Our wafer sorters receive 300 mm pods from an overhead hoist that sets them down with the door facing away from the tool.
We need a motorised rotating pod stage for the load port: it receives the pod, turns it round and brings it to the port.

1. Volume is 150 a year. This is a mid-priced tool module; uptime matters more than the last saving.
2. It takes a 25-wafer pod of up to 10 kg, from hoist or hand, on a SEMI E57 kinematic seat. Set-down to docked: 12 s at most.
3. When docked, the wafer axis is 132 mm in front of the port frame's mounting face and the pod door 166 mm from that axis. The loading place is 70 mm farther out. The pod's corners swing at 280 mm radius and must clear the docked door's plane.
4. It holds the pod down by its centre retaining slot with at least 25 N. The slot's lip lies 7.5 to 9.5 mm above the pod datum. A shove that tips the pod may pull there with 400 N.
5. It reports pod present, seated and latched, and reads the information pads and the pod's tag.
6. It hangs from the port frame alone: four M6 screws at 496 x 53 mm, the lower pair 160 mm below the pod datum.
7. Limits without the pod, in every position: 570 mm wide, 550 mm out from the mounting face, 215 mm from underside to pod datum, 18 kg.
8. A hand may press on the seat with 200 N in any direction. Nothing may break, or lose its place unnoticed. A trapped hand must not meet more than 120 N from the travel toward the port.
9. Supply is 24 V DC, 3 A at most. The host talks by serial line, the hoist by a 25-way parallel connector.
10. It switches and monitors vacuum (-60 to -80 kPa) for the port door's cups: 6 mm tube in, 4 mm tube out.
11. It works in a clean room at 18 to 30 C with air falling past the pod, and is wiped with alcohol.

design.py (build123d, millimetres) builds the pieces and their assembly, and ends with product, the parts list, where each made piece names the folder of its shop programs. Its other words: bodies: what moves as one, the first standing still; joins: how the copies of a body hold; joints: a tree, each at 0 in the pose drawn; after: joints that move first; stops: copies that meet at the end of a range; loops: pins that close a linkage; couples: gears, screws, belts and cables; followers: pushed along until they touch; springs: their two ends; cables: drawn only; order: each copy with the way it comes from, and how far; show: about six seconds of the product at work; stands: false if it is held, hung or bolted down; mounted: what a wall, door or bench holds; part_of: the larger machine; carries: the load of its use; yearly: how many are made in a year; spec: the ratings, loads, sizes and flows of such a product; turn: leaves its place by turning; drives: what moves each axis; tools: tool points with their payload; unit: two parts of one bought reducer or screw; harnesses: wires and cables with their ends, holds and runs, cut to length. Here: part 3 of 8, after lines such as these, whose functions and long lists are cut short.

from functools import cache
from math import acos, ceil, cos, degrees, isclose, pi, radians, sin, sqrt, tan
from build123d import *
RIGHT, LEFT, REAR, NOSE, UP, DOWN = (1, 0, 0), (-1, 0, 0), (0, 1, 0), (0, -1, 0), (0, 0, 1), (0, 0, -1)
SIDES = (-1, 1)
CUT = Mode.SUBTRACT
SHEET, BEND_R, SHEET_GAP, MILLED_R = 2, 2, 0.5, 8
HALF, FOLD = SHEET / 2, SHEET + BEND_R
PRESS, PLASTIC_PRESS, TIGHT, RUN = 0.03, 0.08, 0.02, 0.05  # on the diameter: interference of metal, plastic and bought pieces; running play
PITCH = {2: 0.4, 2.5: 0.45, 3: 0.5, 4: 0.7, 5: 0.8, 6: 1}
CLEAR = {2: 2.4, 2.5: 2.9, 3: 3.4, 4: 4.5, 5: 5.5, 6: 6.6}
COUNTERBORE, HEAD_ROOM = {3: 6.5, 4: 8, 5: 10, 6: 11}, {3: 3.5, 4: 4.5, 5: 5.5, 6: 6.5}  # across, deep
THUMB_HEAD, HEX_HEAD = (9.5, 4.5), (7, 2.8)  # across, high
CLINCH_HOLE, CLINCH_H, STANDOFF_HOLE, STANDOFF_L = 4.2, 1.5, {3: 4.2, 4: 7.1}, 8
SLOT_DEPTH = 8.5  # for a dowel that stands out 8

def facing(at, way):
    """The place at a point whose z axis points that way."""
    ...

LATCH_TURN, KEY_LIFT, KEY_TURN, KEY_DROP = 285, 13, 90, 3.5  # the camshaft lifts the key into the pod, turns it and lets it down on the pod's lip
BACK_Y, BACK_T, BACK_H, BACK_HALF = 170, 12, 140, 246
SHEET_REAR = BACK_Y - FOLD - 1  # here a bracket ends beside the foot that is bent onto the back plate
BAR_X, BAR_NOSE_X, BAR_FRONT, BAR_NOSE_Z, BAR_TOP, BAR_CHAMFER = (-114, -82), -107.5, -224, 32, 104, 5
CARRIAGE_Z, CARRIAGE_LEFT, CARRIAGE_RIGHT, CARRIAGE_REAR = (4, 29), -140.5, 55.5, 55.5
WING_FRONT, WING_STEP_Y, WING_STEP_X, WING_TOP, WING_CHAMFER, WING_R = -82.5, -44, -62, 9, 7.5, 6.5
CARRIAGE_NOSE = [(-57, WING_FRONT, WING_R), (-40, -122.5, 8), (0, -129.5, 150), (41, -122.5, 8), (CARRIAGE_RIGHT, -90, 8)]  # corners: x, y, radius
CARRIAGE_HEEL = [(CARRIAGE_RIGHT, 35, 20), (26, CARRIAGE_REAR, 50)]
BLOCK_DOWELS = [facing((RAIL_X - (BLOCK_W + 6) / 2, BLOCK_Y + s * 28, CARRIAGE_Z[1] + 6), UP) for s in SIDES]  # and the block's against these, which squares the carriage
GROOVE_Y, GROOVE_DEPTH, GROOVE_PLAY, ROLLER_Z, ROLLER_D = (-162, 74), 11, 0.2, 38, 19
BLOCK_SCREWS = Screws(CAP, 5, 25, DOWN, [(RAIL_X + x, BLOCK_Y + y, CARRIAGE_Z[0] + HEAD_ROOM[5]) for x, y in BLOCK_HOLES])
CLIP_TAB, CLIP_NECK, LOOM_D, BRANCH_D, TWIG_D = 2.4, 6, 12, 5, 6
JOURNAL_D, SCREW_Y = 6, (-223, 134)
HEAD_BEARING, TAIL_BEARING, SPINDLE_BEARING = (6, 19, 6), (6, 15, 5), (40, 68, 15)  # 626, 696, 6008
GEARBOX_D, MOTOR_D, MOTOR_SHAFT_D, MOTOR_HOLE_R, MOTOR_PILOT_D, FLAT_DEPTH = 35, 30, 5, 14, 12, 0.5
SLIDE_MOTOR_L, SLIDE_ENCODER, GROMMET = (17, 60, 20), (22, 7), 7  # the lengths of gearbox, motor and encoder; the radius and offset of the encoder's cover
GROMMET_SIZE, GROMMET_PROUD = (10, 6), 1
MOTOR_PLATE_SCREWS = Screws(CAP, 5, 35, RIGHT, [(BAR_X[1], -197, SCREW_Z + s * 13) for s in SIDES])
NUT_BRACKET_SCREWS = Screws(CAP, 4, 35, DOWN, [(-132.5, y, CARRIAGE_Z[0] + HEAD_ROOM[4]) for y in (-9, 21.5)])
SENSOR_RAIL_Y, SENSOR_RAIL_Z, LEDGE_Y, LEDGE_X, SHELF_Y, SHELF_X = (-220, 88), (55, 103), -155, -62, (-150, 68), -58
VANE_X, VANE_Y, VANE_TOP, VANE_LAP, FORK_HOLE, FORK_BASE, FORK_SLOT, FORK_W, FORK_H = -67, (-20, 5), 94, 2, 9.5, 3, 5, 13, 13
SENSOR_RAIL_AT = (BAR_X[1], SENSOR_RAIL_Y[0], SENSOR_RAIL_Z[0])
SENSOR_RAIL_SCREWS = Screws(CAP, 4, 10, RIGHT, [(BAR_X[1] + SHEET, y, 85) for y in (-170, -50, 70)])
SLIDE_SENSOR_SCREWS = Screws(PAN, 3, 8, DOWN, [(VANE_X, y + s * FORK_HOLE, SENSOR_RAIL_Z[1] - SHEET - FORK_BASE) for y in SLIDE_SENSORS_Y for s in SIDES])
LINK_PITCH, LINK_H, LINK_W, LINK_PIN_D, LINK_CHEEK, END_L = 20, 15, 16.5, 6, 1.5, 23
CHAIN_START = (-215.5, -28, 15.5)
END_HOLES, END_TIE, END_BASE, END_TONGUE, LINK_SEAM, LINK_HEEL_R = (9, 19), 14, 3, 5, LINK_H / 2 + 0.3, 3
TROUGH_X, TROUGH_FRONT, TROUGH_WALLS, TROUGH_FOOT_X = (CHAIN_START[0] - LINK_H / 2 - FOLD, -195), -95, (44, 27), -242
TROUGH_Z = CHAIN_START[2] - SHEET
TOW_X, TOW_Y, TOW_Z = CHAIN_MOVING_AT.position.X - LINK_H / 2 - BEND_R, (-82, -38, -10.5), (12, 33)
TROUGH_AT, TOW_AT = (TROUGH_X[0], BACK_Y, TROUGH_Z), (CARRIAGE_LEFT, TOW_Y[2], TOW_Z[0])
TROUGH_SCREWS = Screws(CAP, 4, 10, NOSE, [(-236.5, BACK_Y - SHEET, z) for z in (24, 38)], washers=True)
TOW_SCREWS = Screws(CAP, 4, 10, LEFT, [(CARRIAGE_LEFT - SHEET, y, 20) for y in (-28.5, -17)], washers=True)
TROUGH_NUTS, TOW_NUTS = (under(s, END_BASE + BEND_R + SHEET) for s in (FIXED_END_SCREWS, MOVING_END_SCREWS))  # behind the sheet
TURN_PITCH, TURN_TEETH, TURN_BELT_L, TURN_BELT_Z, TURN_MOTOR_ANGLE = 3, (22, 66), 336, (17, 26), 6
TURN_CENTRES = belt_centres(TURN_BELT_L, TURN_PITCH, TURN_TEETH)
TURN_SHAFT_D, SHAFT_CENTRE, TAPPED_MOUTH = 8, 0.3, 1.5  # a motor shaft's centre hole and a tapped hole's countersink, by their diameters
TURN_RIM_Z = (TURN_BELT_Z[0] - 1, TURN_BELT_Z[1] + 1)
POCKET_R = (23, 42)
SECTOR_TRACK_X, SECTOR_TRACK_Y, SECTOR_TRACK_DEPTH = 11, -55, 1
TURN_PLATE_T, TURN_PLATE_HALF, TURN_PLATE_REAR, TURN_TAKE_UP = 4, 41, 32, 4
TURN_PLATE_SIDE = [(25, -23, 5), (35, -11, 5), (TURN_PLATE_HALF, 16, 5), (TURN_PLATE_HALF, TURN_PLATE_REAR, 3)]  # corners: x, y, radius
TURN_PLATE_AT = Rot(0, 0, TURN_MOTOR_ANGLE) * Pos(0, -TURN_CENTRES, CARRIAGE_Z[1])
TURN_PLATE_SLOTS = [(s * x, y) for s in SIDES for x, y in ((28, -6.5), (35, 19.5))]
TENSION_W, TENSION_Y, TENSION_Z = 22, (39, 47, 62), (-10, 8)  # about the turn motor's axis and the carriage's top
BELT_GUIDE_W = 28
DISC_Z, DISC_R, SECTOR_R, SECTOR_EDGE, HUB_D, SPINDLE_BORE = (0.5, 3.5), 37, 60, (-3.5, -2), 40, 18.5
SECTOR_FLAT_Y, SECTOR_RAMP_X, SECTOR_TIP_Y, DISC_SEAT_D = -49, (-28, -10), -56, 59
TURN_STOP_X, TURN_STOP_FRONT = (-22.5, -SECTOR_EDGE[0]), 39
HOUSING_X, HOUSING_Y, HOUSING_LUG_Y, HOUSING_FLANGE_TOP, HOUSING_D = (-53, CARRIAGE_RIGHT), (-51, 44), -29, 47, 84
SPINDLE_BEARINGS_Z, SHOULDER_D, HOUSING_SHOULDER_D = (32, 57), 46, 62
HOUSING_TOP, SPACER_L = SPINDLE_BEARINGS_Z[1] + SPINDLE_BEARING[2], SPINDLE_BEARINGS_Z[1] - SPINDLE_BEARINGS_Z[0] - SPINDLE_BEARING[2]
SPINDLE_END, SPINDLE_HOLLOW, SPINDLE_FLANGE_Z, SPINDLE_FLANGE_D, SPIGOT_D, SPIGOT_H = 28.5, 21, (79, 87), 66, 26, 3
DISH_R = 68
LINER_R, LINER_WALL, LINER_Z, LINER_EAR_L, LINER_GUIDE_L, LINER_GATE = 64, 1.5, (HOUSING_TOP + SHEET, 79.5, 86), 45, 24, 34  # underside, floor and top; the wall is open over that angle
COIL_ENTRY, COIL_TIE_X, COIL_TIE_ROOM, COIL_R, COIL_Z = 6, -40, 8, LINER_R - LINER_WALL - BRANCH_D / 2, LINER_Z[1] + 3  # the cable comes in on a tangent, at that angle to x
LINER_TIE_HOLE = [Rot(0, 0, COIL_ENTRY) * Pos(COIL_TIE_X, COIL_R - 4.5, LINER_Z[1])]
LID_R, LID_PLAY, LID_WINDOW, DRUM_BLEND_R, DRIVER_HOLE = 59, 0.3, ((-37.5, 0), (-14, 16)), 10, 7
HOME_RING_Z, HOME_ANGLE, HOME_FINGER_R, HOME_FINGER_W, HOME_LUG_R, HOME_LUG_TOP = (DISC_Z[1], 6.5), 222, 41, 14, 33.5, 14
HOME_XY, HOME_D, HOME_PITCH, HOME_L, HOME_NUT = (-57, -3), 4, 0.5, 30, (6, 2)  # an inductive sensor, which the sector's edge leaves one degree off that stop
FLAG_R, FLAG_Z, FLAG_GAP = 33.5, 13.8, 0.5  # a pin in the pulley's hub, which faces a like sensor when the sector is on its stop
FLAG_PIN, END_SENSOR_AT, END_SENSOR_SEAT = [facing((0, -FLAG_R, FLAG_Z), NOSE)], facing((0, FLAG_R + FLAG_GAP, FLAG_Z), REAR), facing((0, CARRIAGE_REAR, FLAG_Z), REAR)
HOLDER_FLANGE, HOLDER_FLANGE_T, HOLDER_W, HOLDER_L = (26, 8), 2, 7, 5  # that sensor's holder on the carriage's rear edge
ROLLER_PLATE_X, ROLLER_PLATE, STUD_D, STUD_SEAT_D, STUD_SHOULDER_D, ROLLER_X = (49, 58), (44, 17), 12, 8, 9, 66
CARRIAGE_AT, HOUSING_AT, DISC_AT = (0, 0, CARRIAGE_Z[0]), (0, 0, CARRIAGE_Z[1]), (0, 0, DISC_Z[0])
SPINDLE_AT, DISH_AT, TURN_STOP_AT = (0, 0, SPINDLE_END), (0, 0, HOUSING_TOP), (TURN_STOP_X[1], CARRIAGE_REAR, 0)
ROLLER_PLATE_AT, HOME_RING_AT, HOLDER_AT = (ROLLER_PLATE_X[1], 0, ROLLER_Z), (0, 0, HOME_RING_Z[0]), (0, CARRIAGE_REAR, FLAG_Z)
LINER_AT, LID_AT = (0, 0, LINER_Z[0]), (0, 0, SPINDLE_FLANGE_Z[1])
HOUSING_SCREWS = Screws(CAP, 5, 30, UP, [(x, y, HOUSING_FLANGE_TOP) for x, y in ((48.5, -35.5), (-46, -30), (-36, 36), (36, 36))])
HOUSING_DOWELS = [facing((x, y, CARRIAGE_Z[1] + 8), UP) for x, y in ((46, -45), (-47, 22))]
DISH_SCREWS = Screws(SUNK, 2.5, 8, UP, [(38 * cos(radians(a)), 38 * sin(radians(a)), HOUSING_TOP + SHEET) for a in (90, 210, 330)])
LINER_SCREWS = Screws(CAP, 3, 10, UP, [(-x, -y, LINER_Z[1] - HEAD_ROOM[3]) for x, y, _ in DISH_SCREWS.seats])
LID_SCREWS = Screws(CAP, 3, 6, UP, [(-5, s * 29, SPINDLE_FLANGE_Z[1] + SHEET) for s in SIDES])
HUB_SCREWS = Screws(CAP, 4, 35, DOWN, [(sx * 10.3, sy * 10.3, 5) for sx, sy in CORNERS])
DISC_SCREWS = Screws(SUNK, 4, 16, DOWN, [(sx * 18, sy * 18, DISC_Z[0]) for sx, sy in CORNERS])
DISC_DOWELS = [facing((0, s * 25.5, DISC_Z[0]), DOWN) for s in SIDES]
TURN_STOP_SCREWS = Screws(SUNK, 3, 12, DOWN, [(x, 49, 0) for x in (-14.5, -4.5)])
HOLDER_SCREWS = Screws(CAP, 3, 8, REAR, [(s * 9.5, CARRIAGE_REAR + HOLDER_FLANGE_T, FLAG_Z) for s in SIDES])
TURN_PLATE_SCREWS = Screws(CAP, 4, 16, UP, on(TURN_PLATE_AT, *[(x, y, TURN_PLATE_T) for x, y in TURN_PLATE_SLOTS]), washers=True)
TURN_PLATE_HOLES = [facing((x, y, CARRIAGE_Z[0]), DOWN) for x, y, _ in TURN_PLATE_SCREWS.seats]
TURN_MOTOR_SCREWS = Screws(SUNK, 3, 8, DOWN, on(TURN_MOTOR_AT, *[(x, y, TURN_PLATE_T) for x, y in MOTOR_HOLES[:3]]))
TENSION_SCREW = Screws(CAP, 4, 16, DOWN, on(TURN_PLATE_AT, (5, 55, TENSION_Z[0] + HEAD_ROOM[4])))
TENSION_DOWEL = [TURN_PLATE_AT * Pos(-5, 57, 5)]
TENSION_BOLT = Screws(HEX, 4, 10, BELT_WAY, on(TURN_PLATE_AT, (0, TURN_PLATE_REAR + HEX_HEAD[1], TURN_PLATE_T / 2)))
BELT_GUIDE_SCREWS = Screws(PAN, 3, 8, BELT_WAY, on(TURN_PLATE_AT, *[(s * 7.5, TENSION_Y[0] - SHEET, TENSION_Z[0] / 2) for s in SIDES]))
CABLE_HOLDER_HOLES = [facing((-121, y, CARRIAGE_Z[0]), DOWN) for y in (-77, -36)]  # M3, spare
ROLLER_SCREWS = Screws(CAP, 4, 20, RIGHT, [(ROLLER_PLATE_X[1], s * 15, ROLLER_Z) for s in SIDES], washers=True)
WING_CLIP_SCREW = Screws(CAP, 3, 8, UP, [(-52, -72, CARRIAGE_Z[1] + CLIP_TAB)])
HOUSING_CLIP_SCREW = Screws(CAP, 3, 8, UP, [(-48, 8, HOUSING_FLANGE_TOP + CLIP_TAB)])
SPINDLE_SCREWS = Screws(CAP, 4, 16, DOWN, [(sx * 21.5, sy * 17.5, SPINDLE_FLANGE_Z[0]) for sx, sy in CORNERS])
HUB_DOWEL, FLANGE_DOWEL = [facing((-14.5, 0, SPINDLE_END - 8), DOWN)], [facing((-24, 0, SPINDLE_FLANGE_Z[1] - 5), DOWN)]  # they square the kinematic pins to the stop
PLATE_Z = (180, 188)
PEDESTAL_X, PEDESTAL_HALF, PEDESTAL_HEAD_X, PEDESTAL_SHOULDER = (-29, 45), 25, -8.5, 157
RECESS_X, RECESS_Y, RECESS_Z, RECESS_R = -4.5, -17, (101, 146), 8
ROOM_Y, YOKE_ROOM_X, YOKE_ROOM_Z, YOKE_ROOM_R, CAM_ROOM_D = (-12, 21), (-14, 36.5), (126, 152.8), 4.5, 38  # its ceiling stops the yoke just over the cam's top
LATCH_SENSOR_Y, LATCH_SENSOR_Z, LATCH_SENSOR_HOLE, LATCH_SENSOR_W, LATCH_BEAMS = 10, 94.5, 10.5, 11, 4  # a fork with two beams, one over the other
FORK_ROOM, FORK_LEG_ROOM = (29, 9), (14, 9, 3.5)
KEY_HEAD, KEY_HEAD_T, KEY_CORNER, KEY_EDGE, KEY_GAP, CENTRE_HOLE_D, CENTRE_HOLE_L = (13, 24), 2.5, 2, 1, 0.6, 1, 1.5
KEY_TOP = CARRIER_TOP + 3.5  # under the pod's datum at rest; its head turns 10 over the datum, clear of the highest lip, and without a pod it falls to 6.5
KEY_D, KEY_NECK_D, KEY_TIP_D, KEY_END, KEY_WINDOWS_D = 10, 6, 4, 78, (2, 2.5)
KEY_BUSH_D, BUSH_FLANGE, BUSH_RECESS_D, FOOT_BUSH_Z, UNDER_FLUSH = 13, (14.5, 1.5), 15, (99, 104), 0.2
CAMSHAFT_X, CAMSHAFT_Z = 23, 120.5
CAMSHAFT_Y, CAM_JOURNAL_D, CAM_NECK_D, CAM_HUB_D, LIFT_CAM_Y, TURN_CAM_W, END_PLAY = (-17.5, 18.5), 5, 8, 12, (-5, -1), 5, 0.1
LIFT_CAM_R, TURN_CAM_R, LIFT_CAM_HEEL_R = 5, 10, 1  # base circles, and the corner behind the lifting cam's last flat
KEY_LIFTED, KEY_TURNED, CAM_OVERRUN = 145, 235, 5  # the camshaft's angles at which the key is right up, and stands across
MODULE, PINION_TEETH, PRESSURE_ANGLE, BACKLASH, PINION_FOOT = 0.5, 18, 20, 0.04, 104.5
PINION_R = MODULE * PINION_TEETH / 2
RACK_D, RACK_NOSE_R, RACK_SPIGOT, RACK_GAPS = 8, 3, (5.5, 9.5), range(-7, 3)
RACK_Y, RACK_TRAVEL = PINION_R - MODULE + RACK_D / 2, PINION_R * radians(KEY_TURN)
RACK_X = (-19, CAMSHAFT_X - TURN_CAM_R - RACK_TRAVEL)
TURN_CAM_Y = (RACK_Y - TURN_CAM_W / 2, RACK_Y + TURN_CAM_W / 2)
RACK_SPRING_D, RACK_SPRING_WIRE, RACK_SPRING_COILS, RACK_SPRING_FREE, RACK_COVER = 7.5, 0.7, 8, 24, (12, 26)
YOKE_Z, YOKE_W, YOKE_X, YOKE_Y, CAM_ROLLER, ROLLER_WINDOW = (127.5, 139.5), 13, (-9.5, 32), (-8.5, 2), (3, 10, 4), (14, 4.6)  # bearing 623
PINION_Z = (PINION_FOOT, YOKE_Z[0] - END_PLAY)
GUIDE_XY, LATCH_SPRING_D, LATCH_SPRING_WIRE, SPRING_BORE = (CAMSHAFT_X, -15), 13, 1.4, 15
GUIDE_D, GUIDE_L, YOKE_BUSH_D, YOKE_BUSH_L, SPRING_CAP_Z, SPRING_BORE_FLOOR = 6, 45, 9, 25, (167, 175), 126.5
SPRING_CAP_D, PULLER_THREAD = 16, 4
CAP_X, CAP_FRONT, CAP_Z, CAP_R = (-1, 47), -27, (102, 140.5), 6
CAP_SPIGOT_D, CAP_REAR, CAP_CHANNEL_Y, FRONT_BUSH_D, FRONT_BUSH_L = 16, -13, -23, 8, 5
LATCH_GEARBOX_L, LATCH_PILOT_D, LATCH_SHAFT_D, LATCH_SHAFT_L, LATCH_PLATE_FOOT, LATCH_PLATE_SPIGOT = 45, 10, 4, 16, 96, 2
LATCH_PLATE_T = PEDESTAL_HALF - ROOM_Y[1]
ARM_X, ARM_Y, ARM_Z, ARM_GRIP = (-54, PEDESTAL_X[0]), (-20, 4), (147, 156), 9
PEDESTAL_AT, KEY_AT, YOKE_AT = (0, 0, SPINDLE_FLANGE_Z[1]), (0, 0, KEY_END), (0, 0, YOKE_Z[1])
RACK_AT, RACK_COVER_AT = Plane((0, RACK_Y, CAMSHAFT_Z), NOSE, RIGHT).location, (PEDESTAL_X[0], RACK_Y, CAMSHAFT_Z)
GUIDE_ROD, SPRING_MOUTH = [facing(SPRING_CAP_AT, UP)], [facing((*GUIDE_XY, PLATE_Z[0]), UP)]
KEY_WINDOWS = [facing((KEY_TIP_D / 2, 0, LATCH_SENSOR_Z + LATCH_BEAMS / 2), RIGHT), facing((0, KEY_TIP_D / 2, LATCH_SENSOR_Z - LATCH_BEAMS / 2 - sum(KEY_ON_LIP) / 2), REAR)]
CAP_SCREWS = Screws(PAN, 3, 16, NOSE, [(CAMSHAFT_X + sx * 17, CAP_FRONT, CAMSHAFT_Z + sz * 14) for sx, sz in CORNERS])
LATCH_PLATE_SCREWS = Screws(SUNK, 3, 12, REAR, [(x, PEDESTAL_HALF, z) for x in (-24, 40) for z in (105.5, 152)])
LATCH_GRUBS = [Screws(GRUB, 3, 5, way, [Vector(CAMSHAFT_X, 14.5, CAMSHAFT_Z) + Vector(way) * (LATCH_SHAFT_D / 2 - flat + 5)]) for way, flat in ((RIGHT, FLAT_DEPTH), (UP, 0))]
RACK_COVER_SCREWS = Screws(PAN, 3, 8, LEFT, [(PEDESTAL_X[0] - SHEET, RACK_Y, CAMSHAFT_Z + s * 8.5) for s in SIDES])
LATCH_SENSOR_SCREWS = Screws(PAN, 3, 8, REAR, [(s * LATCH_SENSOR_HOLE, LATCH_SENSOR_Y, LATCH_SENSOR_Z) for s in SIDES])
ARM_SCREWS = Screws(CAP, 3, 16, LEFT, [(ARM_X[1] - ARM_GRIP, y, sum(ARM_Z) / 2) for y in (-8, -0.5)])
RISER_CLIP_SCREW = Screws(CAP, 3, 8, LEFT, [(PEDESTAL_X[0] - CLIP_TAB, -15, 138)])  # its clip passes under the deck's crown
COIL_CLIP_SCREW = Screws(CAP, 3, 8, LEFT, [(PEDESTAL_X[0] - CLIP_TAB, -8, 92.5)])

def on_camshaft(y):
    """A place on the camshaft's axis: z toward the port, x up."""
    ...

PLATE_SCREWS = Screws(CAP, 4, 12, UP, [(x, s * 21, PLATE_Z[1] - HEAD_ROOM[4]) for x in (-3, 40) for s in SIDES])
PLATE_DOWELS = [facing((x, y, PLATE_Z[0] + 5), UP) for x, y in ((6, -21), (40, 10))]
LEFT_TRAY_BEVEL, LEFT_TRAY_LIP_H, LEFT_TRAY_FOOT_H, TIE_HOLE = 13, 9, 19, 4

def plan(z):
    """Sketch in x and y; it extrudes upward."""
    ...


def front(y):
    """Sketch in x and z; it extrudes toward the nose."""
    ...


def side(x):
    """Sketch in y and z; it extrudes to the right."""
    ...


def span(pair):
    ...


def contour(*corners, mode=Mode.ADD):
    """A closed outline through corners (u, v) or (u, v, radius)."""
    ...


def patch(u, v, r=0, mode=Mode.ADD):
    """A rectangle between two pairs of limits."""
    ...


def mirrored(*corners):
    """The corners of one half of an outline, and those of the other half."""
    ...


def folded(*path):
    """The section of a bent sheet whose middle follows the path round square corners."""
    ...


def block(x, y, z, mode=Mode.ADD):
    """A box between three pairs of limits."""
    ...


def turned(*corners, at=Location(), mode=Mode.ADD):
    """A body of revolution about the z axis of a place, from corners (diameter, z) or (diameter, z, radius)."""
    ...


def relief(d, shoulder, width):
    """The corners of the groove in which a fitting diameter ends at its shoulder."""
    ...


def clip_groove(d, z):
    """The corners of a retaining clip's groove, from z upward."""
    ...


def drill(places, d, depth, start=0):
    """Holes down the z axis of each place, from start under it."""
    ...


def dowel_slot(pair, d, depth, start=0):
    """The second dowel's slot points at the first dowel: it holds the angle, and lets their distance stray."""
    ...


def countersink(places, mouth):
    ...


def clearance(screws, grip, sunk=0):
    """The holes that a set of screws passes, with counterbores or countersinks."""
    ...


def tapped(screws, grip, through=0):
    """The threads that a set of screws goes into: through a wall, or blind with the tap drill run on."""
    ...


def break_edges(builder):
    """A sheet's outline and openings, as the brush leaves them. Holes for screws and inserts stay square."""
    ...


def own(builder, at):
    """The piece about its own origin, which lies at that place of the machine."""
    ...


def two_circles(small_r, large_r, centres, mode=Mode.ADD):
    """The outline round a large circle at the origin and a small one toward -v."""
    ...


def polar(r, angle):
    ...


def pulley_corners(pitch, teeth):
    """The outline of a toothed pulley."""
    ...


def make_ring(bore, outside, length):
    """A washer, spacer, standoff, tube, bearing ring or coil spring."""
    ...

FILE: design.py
def make_motor(gearbox_l, motor_l, encoder_l, cover_r, offset, grommet=False):
    """The motor's can, brush cap and encoder cover behind a gearbox; loose leads leave by a grommet."""
    end = -gearbox_l - motor_l
    with BuildPart() as p:
        turned((0, -gearbox_l), (MOTOR_D, -gearbox_l), (MOTOR_D, end + 15), (MOTOR_D - 1, end + 14.5), (MOTOR_D, end + 14), (MOTOR_D, end), (0, end))
        turned((0, 0), (2 * cover_r, 0), (2 * cover_r, -encoder_l, 1.5), (0, -encoder_l), at=Pos(offset, 0, end))
        if grommet:
            with BuildSketch(side(0)):
                with Locations((0, end + GROMMET)):
                    RectangleRounded(*GROMMET_SIZE, 1)
            extrude(amount=MOTOR_D / 2 + GROMMET_PROUD)
    return p.part


def make_motor_shaft(d, length):
    with BuildPart() as p:
        turned((0, -12), (d, -12), (d, length - 0.3), (d - 0.6, length), (SHAFT_CENTRE * d, length), (0, length - SHAFT_CENTRE * d))
        block((d / 2 - FLAT_DEPTH, d), (-d, d), (3, length), CUT)
    return p.part


def make_sensor_rail(brushed=True):
    web, low, high = BAR_X[1] + HALF, SENSOR_RAIL_Z[0], SENSOR_RAIL_Z[1]
    with BuildPart() as p:
        with BuildSketch(side(BAR_X[1])):
            patch(SENSOR_RAIL_Y, (low + 7, high - 6))
        extrude(amount=SHEET)
        with BuildSketch(front(LEDGE_Y)):
            folded((web, low + 10), (web, low + HALF), (LEDGE_X, low + HALF))
        extrude(amount=LEDGE_Y - SENSOR_RAIL_Y[0])
        with BuildSketch(front(SHELF_Y[1])):
            folded((web, high - 10), (web, high - HALF), (SHELF_X, high - HALF))
        extrude(amount=span(SHELF_Y))
        clearance(SENSOR_RAIL_SCREWS, SHEET)
        drill(MOTOR_PLATE_SCREWS.places[1:], COUNTERBORE[5], SHEET, -SHEET)
        drill(SLIDE_SENSOR_SCREWS.places, CLINCH_HOLE, SHEET, FORK_BASE)
        if brushed:
            break_edges(p)
    return own(p, SENSOR_RAIL_AT)


# ================================================================ cable chain
def chain_eyes(pin_x, reach):
    """The outer cheeks round a pin. Their heels meet the next link's shoulders, so that the chain bends one way only."""
    half = LINK_H / 2
    with BuildSketch(plan(0), plan(LINK_W - LINK_CHEEK), mode=Mode.PRIVATE) as cheeks:
        contour((reach, -half), (pin_x + half, -half, LINK_HEEL_R), (pin_x + half, half, half), (reach, half))
        with Locations((pin_x, 0)):
            Circle(LINK_PIN_D / 2 + 0.1, mode=CUT)
    extrude(cheeks.sketch, amount=LINK_CHEEK)


def chain_stubs():
    """The inner cheeks round the pin at the origin."""
    half, inset = LINK_H / 2, LINK_CHEEK + 0.1
    with BuildSketch(plan(inset), plan(LINK_W - inset - LINK_CHEEK), mode=Mode.PRIVATE) as cheeks:
        patch((0, LINK_SEAM), (-half, half))
        Circle(half)
    extrude(cheeks.sketch, amount=LINK_CHEEK)
    for z in (0.2, LINK_W - inset):
        turned((0, z), (LINK_PIN_D, z), (LINK_PIN_D, z + inset - 0.2), (0, z + inset - 0.2))


def chain_walls(x):
    """The side walls between the cheeks."""
    wall = 2 * LINK_CHEEK + 0.1
    for z in (0, LINK_W - wall):
        block(x, (-LINK_H / 2, LINK_H / 2), (z, z + wall))


@cache
def make_chain_link():
    """From its stubs at the origin to its eyes along x; the chain bends toward +y."""
    with BuildPart() as p:
        chain_walls((LINK_SEAM, LINK_PITCH - LINK_SEAM))
        chain_stubs()
        chain_eyes(LINK_PITCH, LINK_PITCH - LINK_SEAM)
        for s, reach in ((1, 5), (-1, 2)):
            y = (s * (LINK_H / 2 - 1.5), s * LINK_H / 2)
            block((LINK_SEAM, LINK_PITCH - LINK_SEAM), y, (0, LINK_W))
            block((reach, LINK_PITCH - reach), y, (4, LINK_W - 4))
        block((LINK_SEAM, LINK_PITCH - 4), (-LINK_H / 2, 0), (LINK_W / 2 - 0.4, LINK_W / 2 + 0.4), CUT)  # for the blade that opens the bar
    return p.part


def make_chain_end(way, at, screws):
    """The end bracket round a pin at the origin: way -1 is the fixed one with eyes, 1 the moving one with stubs."""
    half = way * LINK_H / 2
    with BuildPart() as p:
        chain_walls((way * LINK_SEAM, way * END_L))
        with BuildSketch():
            contour((way * END_L / 2, -half), (way * END_L, -half), (way * END_L, 0))
        extrude(amount=LINK_W, mode=CUT)
        if way > 0:
            chain_stubs()
        else:
            chain_eyes(0, -LINK_SEAM)
        block((way * LINK_SEAM, way * END_L), (half - way * END_BASE, half), (0, LINK_W))
        block((way * END_TONGUE, way * END_L), (half - way * END_BASE, half + way * BEND_R), (4, LINK_W - 4))
        tie = (way * (END_TIE - 1.5), way * (END_TIE + 1.5))  # a bridge for the strain relief
        block(tie, (half, 2 * half), (0, LINK_W), CUT)
        for s in SIDES:
            block(tie, (0, 2 * half), (LINK_W / 2 + s * 2.5, LINK_W / 2 + s * 5), CUT)
        with Locations(at.inverse()):
            clearance(screws, END_BASE + BEND_R)
    return p.part


def make_chain_trough():
    outer, inner, floor = TROUGH_X[0] + HALF, TROUGH_X[1] - HALF, TROUGH_Z + HALF
    with BuildPart() as p:
        with BuildSketch(front(SHEET_REAR)):
            folded((outer, TROUGH_WALLS[0]), (outer, floor), (inner, floor), (inner, TROUGH_WALLS[1]))
        extrude(amount=SHEET_REAR - TROUGH_FRONT)
        with BuildSketch(front(BACK_Y - SHEET_GAP)):  # floor and low wall run on beside the foot
            folded((TROUGH_X[0] + FOLD, floor), (inner, floor), (inner, TROUGH_WALLS[1]))
        extrude(amount=BACK_Y - SHEET_GAP - SHEET_REAR)
        with BuildSketch(plan(TROUGH_Z + FOLD + 1)):
            folded((outer, BACK_Y - 20), (outer, BACK_Y - HALF), (TROUGH_FOOT_X, BACK_Y - HALF))
        extrude(amount=TROUGH_WALLS[0] - TROUGH_Z - FOLD - 1)
        clearance(TROUGH_SCREWS, SHEET)
        drill(TROUGH_NUTS, CLINCH_HOLE, SHEET)
        with BuildSketch(side(TROUGH_X[1])):  # a screwdriver reaches the chain's end through this notch
            with Locations((CHAIN_START[1] + END_TIE, TROUGH_WALLS[1])):
                RectangleRounded(span(END_HOLES) + 8, 12, 2)
        extrude(amount=-SHEET, mode=CUT)
    return own(p, TROUGH_AT)


def make_tow_bracket():
    with BuildPart() as p:
        with BuildSketch(plan(TOW_Z[0])):
            folded((TOW_X - HALF, TOW_Y[0]), (TOW_X - HALF, TOW_Y[1]), (CARRIAGE_LEFT - HALF, TOW_Y[1]), (CARRIAGE_LEFT - HALF, TOW_Y[2]))
        extrude(amount=span(TOW_Z))
        clearance(TOW_SCREWS, SHEET)
        drill(TOW_NUTS, CLINCH_HOLE, SHEET)
    return own(p, TOW_AT)

# ================================================================ carriage and turn drive
def make_carriage():
    thick = span(CARRIAGE_Z)
    with BuildPart() as p:
        with BuildSketch(plan(CARRIAGE_Z[0])) as outline:
            contour((CARRIAGE_LEFT, WING_FRONT), *CARRIAGE_NOSE, *CARRIAGE_HEEL, (CARRIAGE_LEFT, CARRIAGE_REAR))
            chamfer(outline.vertices().group_by(Axis.X)[0], WING_CHAMFER)
        extrude(amount=thick)
        with BuildSketch(plan(CARRIAGE_Z[0]).rotated((0, 0, TURN_MOTOR_ANGLE))):  # the belt's room
            two_circles(*POCKET_R, TURN_CENTRES)
        extrude(amount=thick, mode=CUT)
        with BuildSketch(plan(CARRIAGE_Z[0]).rotated((0, 0, HOME_ANGLE))):  # the lug of the stop at 0, under the belt
            patch((HOME_LUG_R, SECTOR_R), (-HOME_LUG_R, 0))
        extrude(amount=HOME_LUG_TOP - CARRIAGE_Z[0])
        fillet(p.edges(Select.NEW).filter_by(Axis.Z), MILLED_R + 0.5)
        with BuildSketch(plan(WING_TOP)):  # the cables cross the wing here
            patch((CARRIAGE_LEFT - 2 * WING_R, WING_STEP_X), (WING_FRONT - 2 * WING_R, WING_STEP_Y), WING_R)
        extrude(amount=thick, mode=CUT)
        block((SECTOR_TRACK_X, CARRIAGE_RIGHT), (SECTOR_TRACK_Y, CARRIAGE_REAR), (0, CARRIAGE_Z[0] + SECTOR_TRACK_DEPTH), CUT)
        clearance(BLOCK_SCREWS, thick, HEAD_ROOM[5])
        drill(BLOCK_DOWELS, 6 - TIGHT, 14, 6)
        clearance(NUT_BRACKET_SCREWS, thick, HEAD_ROOM[4])
        tapped(HOUSING_SCREWS, HOUSING_FLANGE_TOP - CARRIAGE_Z[1])
        drill(HOUSING_DOWELS, 4 - TIGHT, 8, 8)
        tapped(TURN_PLATE_SCREWS, TURN_PLATE_T)
        drill(TURN_PLATE_SCREWS.places, 4 - PITCH[4], 2 * thick)
        tapped(TURN_STOP_SCREWS, CARRIAGE_Z[0])
        tapped(TOW_SCREWS, SHEET)
        tapped(WING_CLIP_SCREW, CLIP_TAB)
        drill([Pos(*HOME_XY, CARRIAGE_Z[1])], HOME_D, thick)
        drill([Pos(*HOME_XY, CARRIAGE_Z[1])], CLEAR[HOME_D], thick, 2 * HOME_D)
        drill([END_SENSOR_SEAT], HOME_D + 0.2, CARRIAGE_REAR - FLAG_R)
        tapped(HOLDER_SCREWS, HOLDER_FLANGE_T)
        drill(CABLE_HOLDER_HOLES, 3, 8)
        drill(CABLE_HOLDER_HOLES, 3 - PITCH[3], thick)
        for places, d in ((TURN_PLATE_HOLES, 4), (CABLE_HOLDER_HOLES, 3)):
            countersink(places, TAPPED_MOUTH * d)
    return own(p, CARRIAGE_AT)


def make_bearing_housing():
    """One bore takes both bearings, which drop in while it is warm."""
    seat_d = SPINDLE_BEARING[1] - TIGHT
    (left, right), (near, far) = HOUSING_X, HOUSING_Y
    with BuildPart() as p:
        with BuildSketch(plan(CARRIAGE_Z[1])):
            contour((left, near, 10), (right, near, 6), (right, HOUSING_LUG_Y - 2), (ROLLER_PLATE_X[0], HOUSING_LUG_Y, 8.5), (ROLLER_PLATE_X[0], 33, 4), (39, far, 4), (left, far, 10))
            with Locations(HOME_XY):  # room for a spanner on the sensor's nut
                Circle(MILLED_R + 0.5, mode=CUT)
        extrude(amount=HOUSING_FLANGE_TOP - CARRIAGE_Z[1])
        turned((0, HOUSING_FLANGE_TOP), (HOUSING_D, HOUSING_FLANGE_TOP), (HOUSING_D, HOUSING_TOP), (0, HOUSING_TOP))
        turned((0, CARRIAGE_Z[1]), (HOUSING_SHOULDER_D, CARRIAGE_Z[1]), (HOUSING_SHOULDER_D, SPINDLE_BEARINGS_Z[0]), (seat_d, SPINDLE_BEARINGS_Z[0]),
               (seat_d, HOUSING_TOP - 0.5), (seat_d + 1, HOUSING_TOP), (0, HOUSING_TOP), mode=CUT)
        clearance(HOUSING_SCREWS, HOUSING_FLANGE_TOP - CARRIAGE_Z[1])
        drill(HOUSING_DOWELS[:1], 4, 18, -10)
        dowel_slot(HOUSING_DOWELS, 4, SLOT_DEPTH, 8 - SLOT_DEPTH)
        tapped(DISH_SCREWS, SHEET)
        tapped(LINER_SCREWS, LINER_SCREWS.seats[0][2] - HOUSING_TOP)
        tapped(HOUSING_CLIP_SCREW, CLIP_TAB)
        tapped(ROLLER_SCREWS, span(ROLLER_PLATE_X))
        tapped(TENSION_SCREW, -TENSION_Z[0] - HEAD_ROOM[4], HOUSING_FLANGE_TOP - CARRIAGE_Z[1])
        drill(TENSION_DOWEL, 3 - TIGHT, 7, -2)
    return own(p, HOUSING_AT)


def make_spindle():
    journal, (low, high) = SPINDLE_BEARING[0], SPINDLE_FLANGE_Z
    with BuildPart() as p:
        turned((SPINDLE_HOLLOW, SPINDLE_END), (journal - 1, SPINDLE_END), (journal, SPINDLE_END + 0.5), *relief(journal, HOUSING_TOP, -2), (SHOULDER_D, HOUSING_TOP), (SHOULDER_D, low, 1),
               (SPINDLE_FLANGE_D, low), (SPINDLE_FLANGE_D, high), (SPIGOT_D - RUN, high), (SPIGOT_D - RUN, high + SPIGOT_H - 0.5),
               (SPIGOT_D - 1, high + SPIGOT_H), (SPINDLE_HOLLOW, high + SPIGOT_H))
        block((-SPINDLE_FLANGE_D, PEDESTAL_X[0]), (-PEDESTAL_HALF, PEDESTAL_HALF), SPINDLE_FLANGE_Z, CUT)  # the coil's inner end is clipped here
        fillet(p.faces().sort_by(Axis.X)[0].edges().filter_by(Axis.Z), DRUM_BLEND_R)
        tapped(LID_SCREWS, SHEET, high - low)
        tapped(HUB_SCREWS, SPINDLE_END - HUB_SCREWS.seats[0][2])
        clearance(SPINDLE_SCREWS, high - low)
        drill(HUB_DOWEL, 4 - TIGHT, 8, 8)
        drill(FLANGE_DOWEL, 4, 5.5, -0.5)
    return own(p, SPINDLE_AT)


def make_bearing_spacer():
    return make_ring(SPINDLE_BEARING[0] + 0.2, SHOULDER_D, SPACER_L)


def make_outer_spacer():
    """It passes the upper bearing's load on to the housing's shoulder."""
    return make_ring(HOUSING_SHOULDER_D, SPINDLE_BEARING[1] - 0.2, SPACER_L)


def make_spindle_pulley():
    (low, high), seat, top = TURN_RIM_Z, HOME_RING_Z[1], SPINDLE_BEARINGS_Z[0]
    with BuildPart() as p:
        with BuildSketch(plan(low)):
            contour(*pulley_corners(TURN_PITCH, TURN_TEETH[1]))
        extrude(amount=high - low)
        turned((0, DISC_Z[0]), (HUB_D - 0.2, DISC_Z[0]), (HUB_D - 0.2, seat), (DISC_SEAT_D, seat), (DISC_SEAT_D, low), (SHOULDER_D, low), (SHOULDER_D, top), (0, top))
        drill([Pos(0, 0, top)], SPINDLE_BEARING[0] + RUN, top - SPINDLE_END + 0.5)  # the screws clamp the inner rings
        drill([Pos(0, 0, top)], SPINDLE_BORE, top)
        clearance(HUB_SCREWS, top, 5)
        tapped(DISC_SCREWS, seat - DISC_Z[0])
        drill(DISC_DOWELS, 3 - TIGHT, 10)
        drill(HUB_DOWEL, 4, 9, -1)
        drill(FLAG_PIN, 4 - TIGHT, 16)
    return own(p, DISC_AT)


def make_stop_disc():
    with BuildPart() as p:
        with BuildSketch(plan(DISC_Z[0])):
            contour(SECTOR_EDGE, (-SECTOR_R, SECTOR_EDGE[1]), (-SECTOR_R, SECTOR_FLAT_Y), *zip(SECTOR_RAMP_X, (SECTOR_FLAT_Y, SECTOR_TIP_Y)), (SECTOR_EDGE[0], SECTOR_TIP_Y))
            Circle(SECTOR_R, mode=Mode.INTERSECT)
            Circle(DISC_R)
            Circle(HUB_D / 2, mode=CUT)
        extrude(amount=span(DISC_Z))
        clearance(DISC_SCREWS, span(DISC_Z))
        drill(DISC_DOWELS[:1], 3, span(DISC_Z))
        dowel_slot(DISC_DOWELS, 3, span(DISC_Z))
    return own(p, DISC_AT)


def make_home_ring():
    """It is dowelled and clamped between the stop disc and the pulley's hub"""
    with BuildPart() as p:
        with BuildSketch(plan(HOME_RING_Z[0]).rotated((0, 0, HOME_ANGLE))) as outline:
            patch((0, HOME_FINGER_R), (0, HOME_FINGER_W))
            Circle(HOME_FINGER_R, mode=Mode.INTERSECT)
            Circle(HOME_LUG_R - 2)
            fillet(outline.vertices(), 1.5)
            Circle(HUB_D / 2, mode=CUT)
        extrude(amount=span(HOME_RING_Z))
        drill(DISC_SCREWS.places, CLEAR[4], HOME_RING_Z[1])
        drill(DISC_DOWELS[:1], 3, HOME_RING_Z[1])
        dowel_slot(DISC_DOWELS, 3, HOME_RING_Z[1])
    return own(p, HOME_RING_AT)


def make_sensor_holder():
    """The sensor is set in it on the bench, and changed with it."""
    with BuildPart() as p:
        with BuildSketch(Plane(HOLDER_AT, RIGHT, REAR)):
            SlotOverall(*HOLDER_FLANGE)
        extrude(amount=HOLDER_FLANGE_T)
        with BuildSketch(Plane(HOLDER_AT, RIGHT, REAR)):
            Rectangle(HOLDER_W, HOLDER_FLANGE[1])
        extrude(amount=HOLDER_L)
        drill([END_SENSOR_SEAT], HOME_D, HOLDER_L, -HOLDER_L)
        clearance(HOLDER_SCREWS, HOLDER_FLANGE_T)
    return own(p, HOLDER_AT)


def make_home_sensor():
    """A threaded barrel; the face is at z = 0."""
    with BuildPart() as p:
        turned((0, 0), (HOME_D, 0), (HOME_D, HOME_L), (0, HOME_L))
    return p.part


def make_turn_stop():
    with BuildPart() as p:
        block(TURN_STOP_X, (TURN_STOP_FRONT, CARRIAGE_REAR), (0, CARRIAGE_Z[0]))
        clearance(TURN_STOP_SCREWS, CARRIAGE_Z[0])
    return own(p, TURN_STOP_AT)


def make_turn_motor_plate():
    with BuildPart() as p:
        with BuildSketch(Plane(TURN_PLATE_AT)):
            contour(*mirrored(*TURN_PLATE_SIDE))
            Circle(MOTOR_PILOT_D / 2 + 0.1, mode=CUT)
            with Locations(*TURN_PLATE_SLOTS):
                SlotCenterToCenter(TURN_TAKE_UP, CLEAR[4], rotation=90, mode=CUT)
        extrude(amount=TURN_PLATE_T)
        clearance(TURN_MOTOR_SCREWS, TURN_PLATE_T)
    return own(p, TURN_PLATE_AT)


def make_tension_block():
    (near, step, far), (low, high) = TENSION_Y, TENSION_Z
    with BuildPart() as p:
        with BuildSketch(Plane(TURN_PLATE_AT * side(-TENSION_W / 2).location)):
            contour((near, low), (far, low), (far, 0), (step, 0), (step, high), (near, high))
        extrude(amount=TENSION_W)
        clearance(TENSION_SCREW, -low - HEAD_ROOM[4], HEAD_ROOM[4])
        drill(TENSION_DOWEL, 3, -low, 5)
        tapped(TENSION_BOLT, 0, step - TURN_PLATE_REAR - HEX_HEAD[1])
        tapped(BELT_GUIDE_SCREWS, SHEET)
    return own(p, TURN_PLATE_AT)


def make_belt_guide():
    """It keeps a slack belt off the tension block."""
    with BuildPart() as p:
        with BuildSketch(Plane(TURN_PLATE_AT * front(TENSION_Y[0]).location)):
            patch((-BELT_GUIDE_W / 2, BELT_GUIDE_W / 2), TENSION_Z, 2)
        extrude(amount=SHEET)
        clearance(TENSION_BOLT, TENSION_BOLT.length)
        clearance(BELT_GUIDE_SCREWS, SHEET)
    return own(p, TURN_PLATE_AT)


def make_cable_dish():
    root = VANE_X - HALF + FOLD + 1
    with BuildPart() as p:
        with BuildSketch(plan(HOUSING_TOP)):
            Circle(DISH_R)
            patch((-DISH_R, root), (-DISH_R, DISH_R), mode=CUT)
            Circle(HOUSING_SHOULDER_D / 2 + 1, mode=CUT)  # it keeps the upper bearing in
            with Locations(Rot(0, 0, COIL_ENTRY) * Pos(COIL_TIE_X, COIL_R)):  # room for the tie round the liner's ear
                Circle(COIL_TIE_ROOM, mode=CUT)
        extrude(amount=SHEET)
        with BuildSketch(front(VANE_Y[1])):  # the slide sensors' vane
            folded((root + 2, HOUSING_TOP + HALF), (VANE_X, HOUSING_TOP + HALF), (VANE_X, VANE_TOP))
        extrude(amount=span(VANE_Y))
        clearance(DISH_SCREWS, SHEET)
        clearance(LINER_SCREWS, LINER_SCREWS.length)
        drill([Pos(*HOUSING_CLIP_SCREW.seats[0][:2], HOUSING_TOP + SHEET)], DRIVER_HOLE, SHEET)  # over the cable clip's screw
    return own(p, DISH_AT)


def make_dish_liner():
    """The coil slides on its floor and opens against its wall; the cable is tied to its ear"""
    (low, floor, top), middle = LINER_Z, LINER_R - LINER_WALL / 2
    with BuildPart() as p:
        with BuildSketch(plan(low).rotated((0, 0, COIL_ENTRY))) as outline:
            Circle(LINER_R)
            patch((-LINER_EAR_L, 0), (0, LINER_R))
            fillet(outline.vertices().filter_by_position(Axis.X, -LINER_R, -1), 4.5)
            Circle(SPINDLE_FLANGE_D / 2 + 0.5, mode=CUT)
        extrude(amount=floor - low)
        with BuildSketch(plan(floor).rotated((0, 0, COIL_ENTRY))):
            with BuildLine(mode=Mode.PRIVATE) as wall:
                Line((-LINER_GUIDE_L, middle), (0, middle))
                CenterArc((0, 0), middle, 90, LINER_GATE - 360)
            SlotArc(wall.wire(), LINER_WALL)
        extrude(amount=top - floor)
        clearance(LINER_SCREWS, floor - low, HEAD_ROOM[3])
        drill(LINER_TIE_HOLE, TIE_HOLE, floor - low)
        drill([Pos(*HOUSING_CLIP_SCREW.seats[0][:2], floor)], DRIVER_HOLE, floor - low)
    return own(p, LINER_AT)


def make_coil_lid():
    """It keeps the coil's turns in one layer. The cable is slipped through the slit into the window, where it rises"""
    with BuildPart() as p:
        with BuildSketch(plan(SPINDLE_FLANGE_Z[1])) as outline:
            Circle(LID_R)
            patch((PEDESTAL_X[0] - LID_PLAY, PEDESTAL_X[1] + LID_PLAY), (-PEDESTAL_HALF - LID_PLAY, PEDESTAL_HALF + LID_PLAY), 0.5, CUT)
            patch(*LID_WINDOW, 1, CUT)
            with Locations((-LID_R, HOUSING_CLIP_SCREW.seats[0][1])):
                Rectangle(LID_R, DRIVER_HOLE, mode=CUT)
            fillet(outline.vertices(Select.LAST), 2)
        extrude(amount=SHEET)
        clearance(LID_SCREWS, SHEET)
    return own(p, LID_AT)


def make_roller_plate():
    with BuildPart() as p:
        with BuildSketch(side(ROLLER_PLATE_X[0])):
            with Locations((0, ROLLER_Z)):
                RectangleRounded(*ROLLER_PLATE, 2)
        extrude(amount=span(ROLLER_PLATE_X))
        drill([facing(ROLLER_PLATE_AT, RIGHT)], STUD_SEAT_D, span(ROLLER_PLATE_X))
        clearance(ROLLER_SCREWS, span(ROLLER_PLATE_X))
    return own(p, ROLLER_PLATE_AT)


def make_roller_stud():
    seat, shoulder = -span(ROLLER_PLATE_X) + 0.2, ROLLER_X - ROLLER_PLATE_X[1]
    groove = shoulder + HEAD_BEARING[2]
    with BuildPart() as p:
        turned((0, seat), (STUD_SEAT_D - 0.5, seat), (STUD_SEAT_D + PRESS, seat + 0.6), (STUD_SEAT_D + PRESS, 0), (STUD_D, 0), (STUD_D, shoulder - 1),
               (STUD_SHOULDER_D, shoulder - 1), (STUD_SHOULDER_D, shoulder), (JOURNAL_D, shoulder), *clip_groove(JOURNAL_D, groove),
               (JOURNAL_D, groove + 1.7), (JOURNAL_D - 0.6, groove + 2), (0, groove + 2))
    return p.part


# ================================================================ pedestal and latch
def make_pedestal():
    """The carrier's column, and the latch's housing: the rack goes in from the left, the key from above, yoke and camshaft from the rear, all in clean-room grease."""
    (left, right), low, top = PEDESTAL_X, SPINDLE_FLANGE_Z[1], PLATE_Z[0]
    with BuildPart() as p:
        with BuildSketch(front(PEDESTAL_HALF)):
            contour((left, low), (right, low), (right, top), (PEDESTAL_HEAD_X, top), (PEDESTAL_HEAD_X, PEDESTAL_SHOULDER), (left, PEDESTAL_SHOULDER))
        extrude(amount=2 * PEDESTAL_HALF)
        with BuildSketch(front(RECESS_Y)):  # the bearing cap's seat
            patch((RECESS_X, right + 2 * RECESS_R), RECESS_Z, RECESS_R)
        extrude(amount=RECESS_Y + PEDESTAL_HALF, mode=CUT)
        block(PEDESTAL_X, (ROOM_Y[1], PEDESTAL_HALF), (LATCH_PLATE_FOOT, PEDESTAL_SHOULDER), CUT)  # the motor plate's seat
        with BuildSketch(front(ROOM_Y[1])):  # the room of yoke and cams
            patch(YOKE_ROOM_X, YOKE_ROOM_Z, YOKE_ROOM_R)
            with Locations((CAMSHAFT_X, CAMSHAFT_Z)):
                Circle(CAM_ROOM_D / 2)
        extrude(amount=span(ROOM_Y), mode=CUT)
        with BuildSketch(Plane((0, PEDESTAL_HALF, LATCH_SENSOR_Z), RIGHT, NOSE)):  # the sensor's room
            SlotOverall(*FORK_ROOM)
        extrude(amount=PEDESTAL_HALF - LATCH_SENSOR_Y + FORK_BASE, mode=CUT)
        with BuildSketch(Plane((0, LATCH_SENSOR_Y, LATCH_SENSOR_Z), RIGHT, NOSE)):
            RectangleRounded(*FORK_LEG_ROOM)
        extrude(amount=FORK_H + 1, mode=CUT)
        drill([on_camshaft(ROOM_Y[0])], CAP_SPIGOT_D, ROOM_Y[0] - RECESS_Y)
        drill([Pos(0, 0, top)], KEY_BUSH_D, top - low)  # one bore for both of the key's bushes
        drill([Pos(0, 0, top)], BUSH_RECESS_D, BUSH_FLANGE[1] + UNDER_FLUSH)
        drill([facing(PEDESTAL_AT, DOWN)], BUSH_RECESS_D, FOOT_BUSH_Z[0] + BUSH_FLANGE[1] - low)
        drill(SPRING_MOUTH, SPRING_BORE, top - SPRING_BORE_FLOOR)
        drill(SPRING_MOUTH, SPRING_CAP_D, top - SPRING_CAP_Z[1])
        drill([facing(RACK_COVER_AT, LEFT)], RACK_D, CAMSHAFT_X - left)
        drill(FLANGE_DOWEL, 4 - TIGHT, 11, 5)
        drill([facing(PEDESTAL_AT, DOWN)], SPIGOT_D, SPIGOT_H + 0.5)
        tapped(SPINDLE_SCREWS, span(SPINDLE_FLANGE_Z))
        tapped(PLATE_SCREWS, span(PLATE_Z) - HEAD_ROOM[4])
        drill(PLATE_DOWELS, 3 - TIGHT, 10)
        tapped(CAP_SCREWS, RECESS_Y - CAP_FRONT)
        tapped(LATCH_PLATE_SCREWS, LATCH_PLATE_T)
        tapped(RACK_COVER_SCREWS, SHEET)
        tapped(LATCH_SENSOR_SCREWS, FORK_BASE)
        tapped(ARM_SCREWS, ARM_GRIP)
        tapped(RISER_CLIP_SCREW, CLIP_TAB)
        tapped(COIL_CLIP_SCREW, CLIP_TAB)
    return own(p, PEDESTAL_AT)


def key_outline(gap=0, mode=Mode.ADD):
    """The key's head, a circle with two flats, grown by that gap all round."""
    with BuildSketch(mode=Mode.PRIVATE) as outline:
        Circle(KEY_HEAD[1] / 2 + gap)
        Rectangle(KEY_HEAD[0] + 2 * gap, 2 * KEY_HEAD[1], mode=Mode.INTERSECT)
        fillet(outline.vertices(), KEY_CORNER + gap)
    add(outline.sketch, mode=mode)


def pinion_outline():
    """The key's teeth; one of them points at the rack."""
    slope = radians(PRESSURE_ANGLE)
    base_r, tip_r, root_r = PINION_R * cos(slope), PINION_R + MODULE, PINION_R - 1.25 * MODULE

    def flank(r, s):
        roll = acos(min(base_r / r, 1))
        half = (pi * MODULE / 2 - BACKLASH) / (2 * PINION_R) + tan(slope) - slope - tan(roll) + roll
        return r * cos(half), s * r * sin(half)

    with BuildSketch(mode=Mode.PRIVATE) as tooth:
        with BuildLine():
            for s in SIDES:
                Polyline((0, 0), flank(base_r, s))
                ThreePointArc(*[flank(r, s) for r in (base_r, PINION_R, tip_r)])
            Line(flank(tip_r, -1), flank(tip_r, 1))
        make_face()
    Circle(root_r)
    with PolarLocations(0, PINION_TEETH, 90):
        add(tooth.sketch)


def make_latch_key():
    """Head, stem and pinion are one piece, which runs in a bush on either side of the rack; the yoke's fork lifts it by its neck. At rest the head is clear of the pod."""
    stem, tip, (low, high), head = KEY_D - RUN, KEY_TIP_D - RUN, PINION_Z, KEY_TOP - KEY_HEAD_T
    with BuildPart() as p:
        with BuildSketch(plan(low)):
            pinion_outline()
        extrude(amount=high - low)
        turned((0, low), (stem - 1, low), (stem, low + 0.5), (stem, high), (0, high), mode=Mode.INTERSECT)
        turned((0, KEY_END), (tip - 0.6, KEY_END), (tip, KEY_END + 0.5), (tip, low), (KEY_NECK_D, low), (KEY_NECK_D, YOKE_Z[1]), (stem, YOKE_Z[1]), (stem, head), (0, head))
        with BuildSketch(plan(head)):
            key_outline()
        extrude(amount=KEY_HEAD_T)
        fillet(p.edges().group_by(Axis.Z)[-1], KEY_EDGE)
        turned((0, 0), (2 * CENTRE_HOLE_D, 0), (CENTRE_HOLE_D, -CENTRE_HOLE_D / 2), (CENTRE_HOLE_D, -CENTRE_HOLE_L), (0, -CENTRE_HOLE_L), at=Pos(0, 0, KEY_TOP), mode=CUT)
        for window, d in zip(KEY_WINDOWS, KEY_WINDOWS_D):
            drill([window], d, KEY_TIP_D)
    return own(p, KEY_AT)

def make_key_rack():
    """A round rack: its spring turns the key across, and the cam at its nose turns it back. With the spigot flush in the pedestal, the key drops in with its head in line. The teeth face x."""
    (tail, nose), (spigot_d, spigot_l), d = RACK_X, RACK_SPIGOT, RACK_D - RUN
    line, half, slope = RACK_Y - PINION_R, (pi * MODULE / 2 + BACKLASH) / 2, tan(radians(PRESSURE_ANGLE))
    with BuildPart() as p:
        turned((0, tail - spigot_l), (spigot_d - 1, tail - spigot_l), (spigot_d, tail - spigot_l + 0.5), (spigot_d, tail), (d, tail), (d, nose, RACK_NOSE_R), (0, nose))
        with BuildSketch(*[Plane((line, 0, k * pi * MODULE), UP, REAR) for k in RACK_GAPS]):
            contour(*mirrored(*[(half + height * slope, height) for height in (-1.25 * MODULE, 1.25 * MODULE)]))
        extrude(amount=RACK_D / 2, both=True, mode=CUT)
    return p.part


def make_rack_spring():
    """It presses with 12 to 6 N, which is all that a blocked key puts on the teeth."""
    return make_ring(RACK_SPRING_D - 2 * RACK_SPRING_WIRE, RACK_SPRING_D, RACK_X[0] - PEDESTAL_X[0])


def make_rack_cover():
    with BuildPart() as p:
        with BuildSketch(side(PEDESTAL_X[0])):
            with Locations((RACK_Y, CAMSHAFT_Z)):
                RectangleRounded(*RACK_COVER, 3)
        extrude(amount=-SHEET)
        clearance(RACK_COVER_SCREWS, SHEET)
    return own(p, RACK_COVER_AT)


def cam_outline(high, rise, fall, heel_r, turn=0):
    """A dwell of radius high between two flats, each given by its angle, its distance and the angle at which its blend meets the dwell."""
    (first, near, start), (last, far, stop) = rise, fall
    apart = radians(last - first)
    heel = Vector(near - heel_r, (far - heel_r - (near - heel_r) * cos(apart)) / sin(apart)).rotate(Axis.Z, turn + first)
    with BuildSketch(mode=Mode.PRIVATE) as outline:
        with BuildLine():
            CenterArc((0, 0), high, turn + start, stop - start)
            CenterArc(heel, heel_r, turn + last, 360 + first - last)
            for flat, distance, dwell in (rise, fall):
                throw = (high - distance) / (1 - cos(radians(dwell - flat)))
                blend = CenterArc(polar(throw, turn + dwell), high - throw, turn + flat, dwell - flat)
                Line(blend @ 0, heel + polar(heel_r, turn + flat))
        make_face()
    add(outline.sketch)


def make_camshaft():
    """Its z is the machine's y. The lifting cam rises, dwells and falls to a flat; during that dwell the turning cam lets the rack go. Only the spring draws the key down, so no lip can wedge it."""
    (nose, end), high = CAMSHAFT_Y, LIFT_CAM_R + KEY_LIFT
    journal, shoulder = CAM_JOURNAL_D - RUN, CAP_REAR + 2 * END_PLAY
    with BuildPart() as p:
        turned((0, nose), (journal - 0.6, nose), (journal, nose + 0.3), (journal, shoulder), (CAM_NECK_D, shoulder), (CAM_NECK_D, RACK_Y), (CAM_HUB_D, RACK_Y), (CAM_HUB_D, end),
               (LATCH_SHAFT_D + 0.6, end), (0, end - LATCH_SHAFT_D / 2 - 0.3))
        with BuildSketch(plan(LIFT_CAM_Y[0])):
            cam_outline(high, (0, LIFT_CAM_R, KEY_LIFTED), (LATCH_TURN, high - KEY_DROP, KEY_TURNED), LIFT_CAM_HEEL_R)
        extrude(amount=span(LIFT_CAM_Y))
        with BuildSketch(plan(TURN_CAM_Y[0])):
            cam_outline(TURN_CAM_R + RACK_TRAVEL, (LATCH_TURN - 360, TURN_CAM_R, -CAM_OVERRUN), (KEY_TURNED, TURN_CAM_R, KEY_LIFTED), TURN_CAM_R, -90)
        extrude(amount=TURN_CAM_W)
        drill([Pos(0, 0, PEDESTAL_HALF)], LATCH_SHAFT_D, LATCH_SHAFT_L + 1)
        for grub in LATCH_GRUBS:
            drill([on_camshaft(0).inverse() * grub.places[0]], grub.d, CAM_HUB_D / 2)
    return p.part


def make_bush(bore, outside, length):
    with BuildPart() as p:
        turned((bore, 0), (outside - 0.4, 0), (outside + PRESS, 0.6), (outside + PRESS, length), (bore, length))
    return p.part
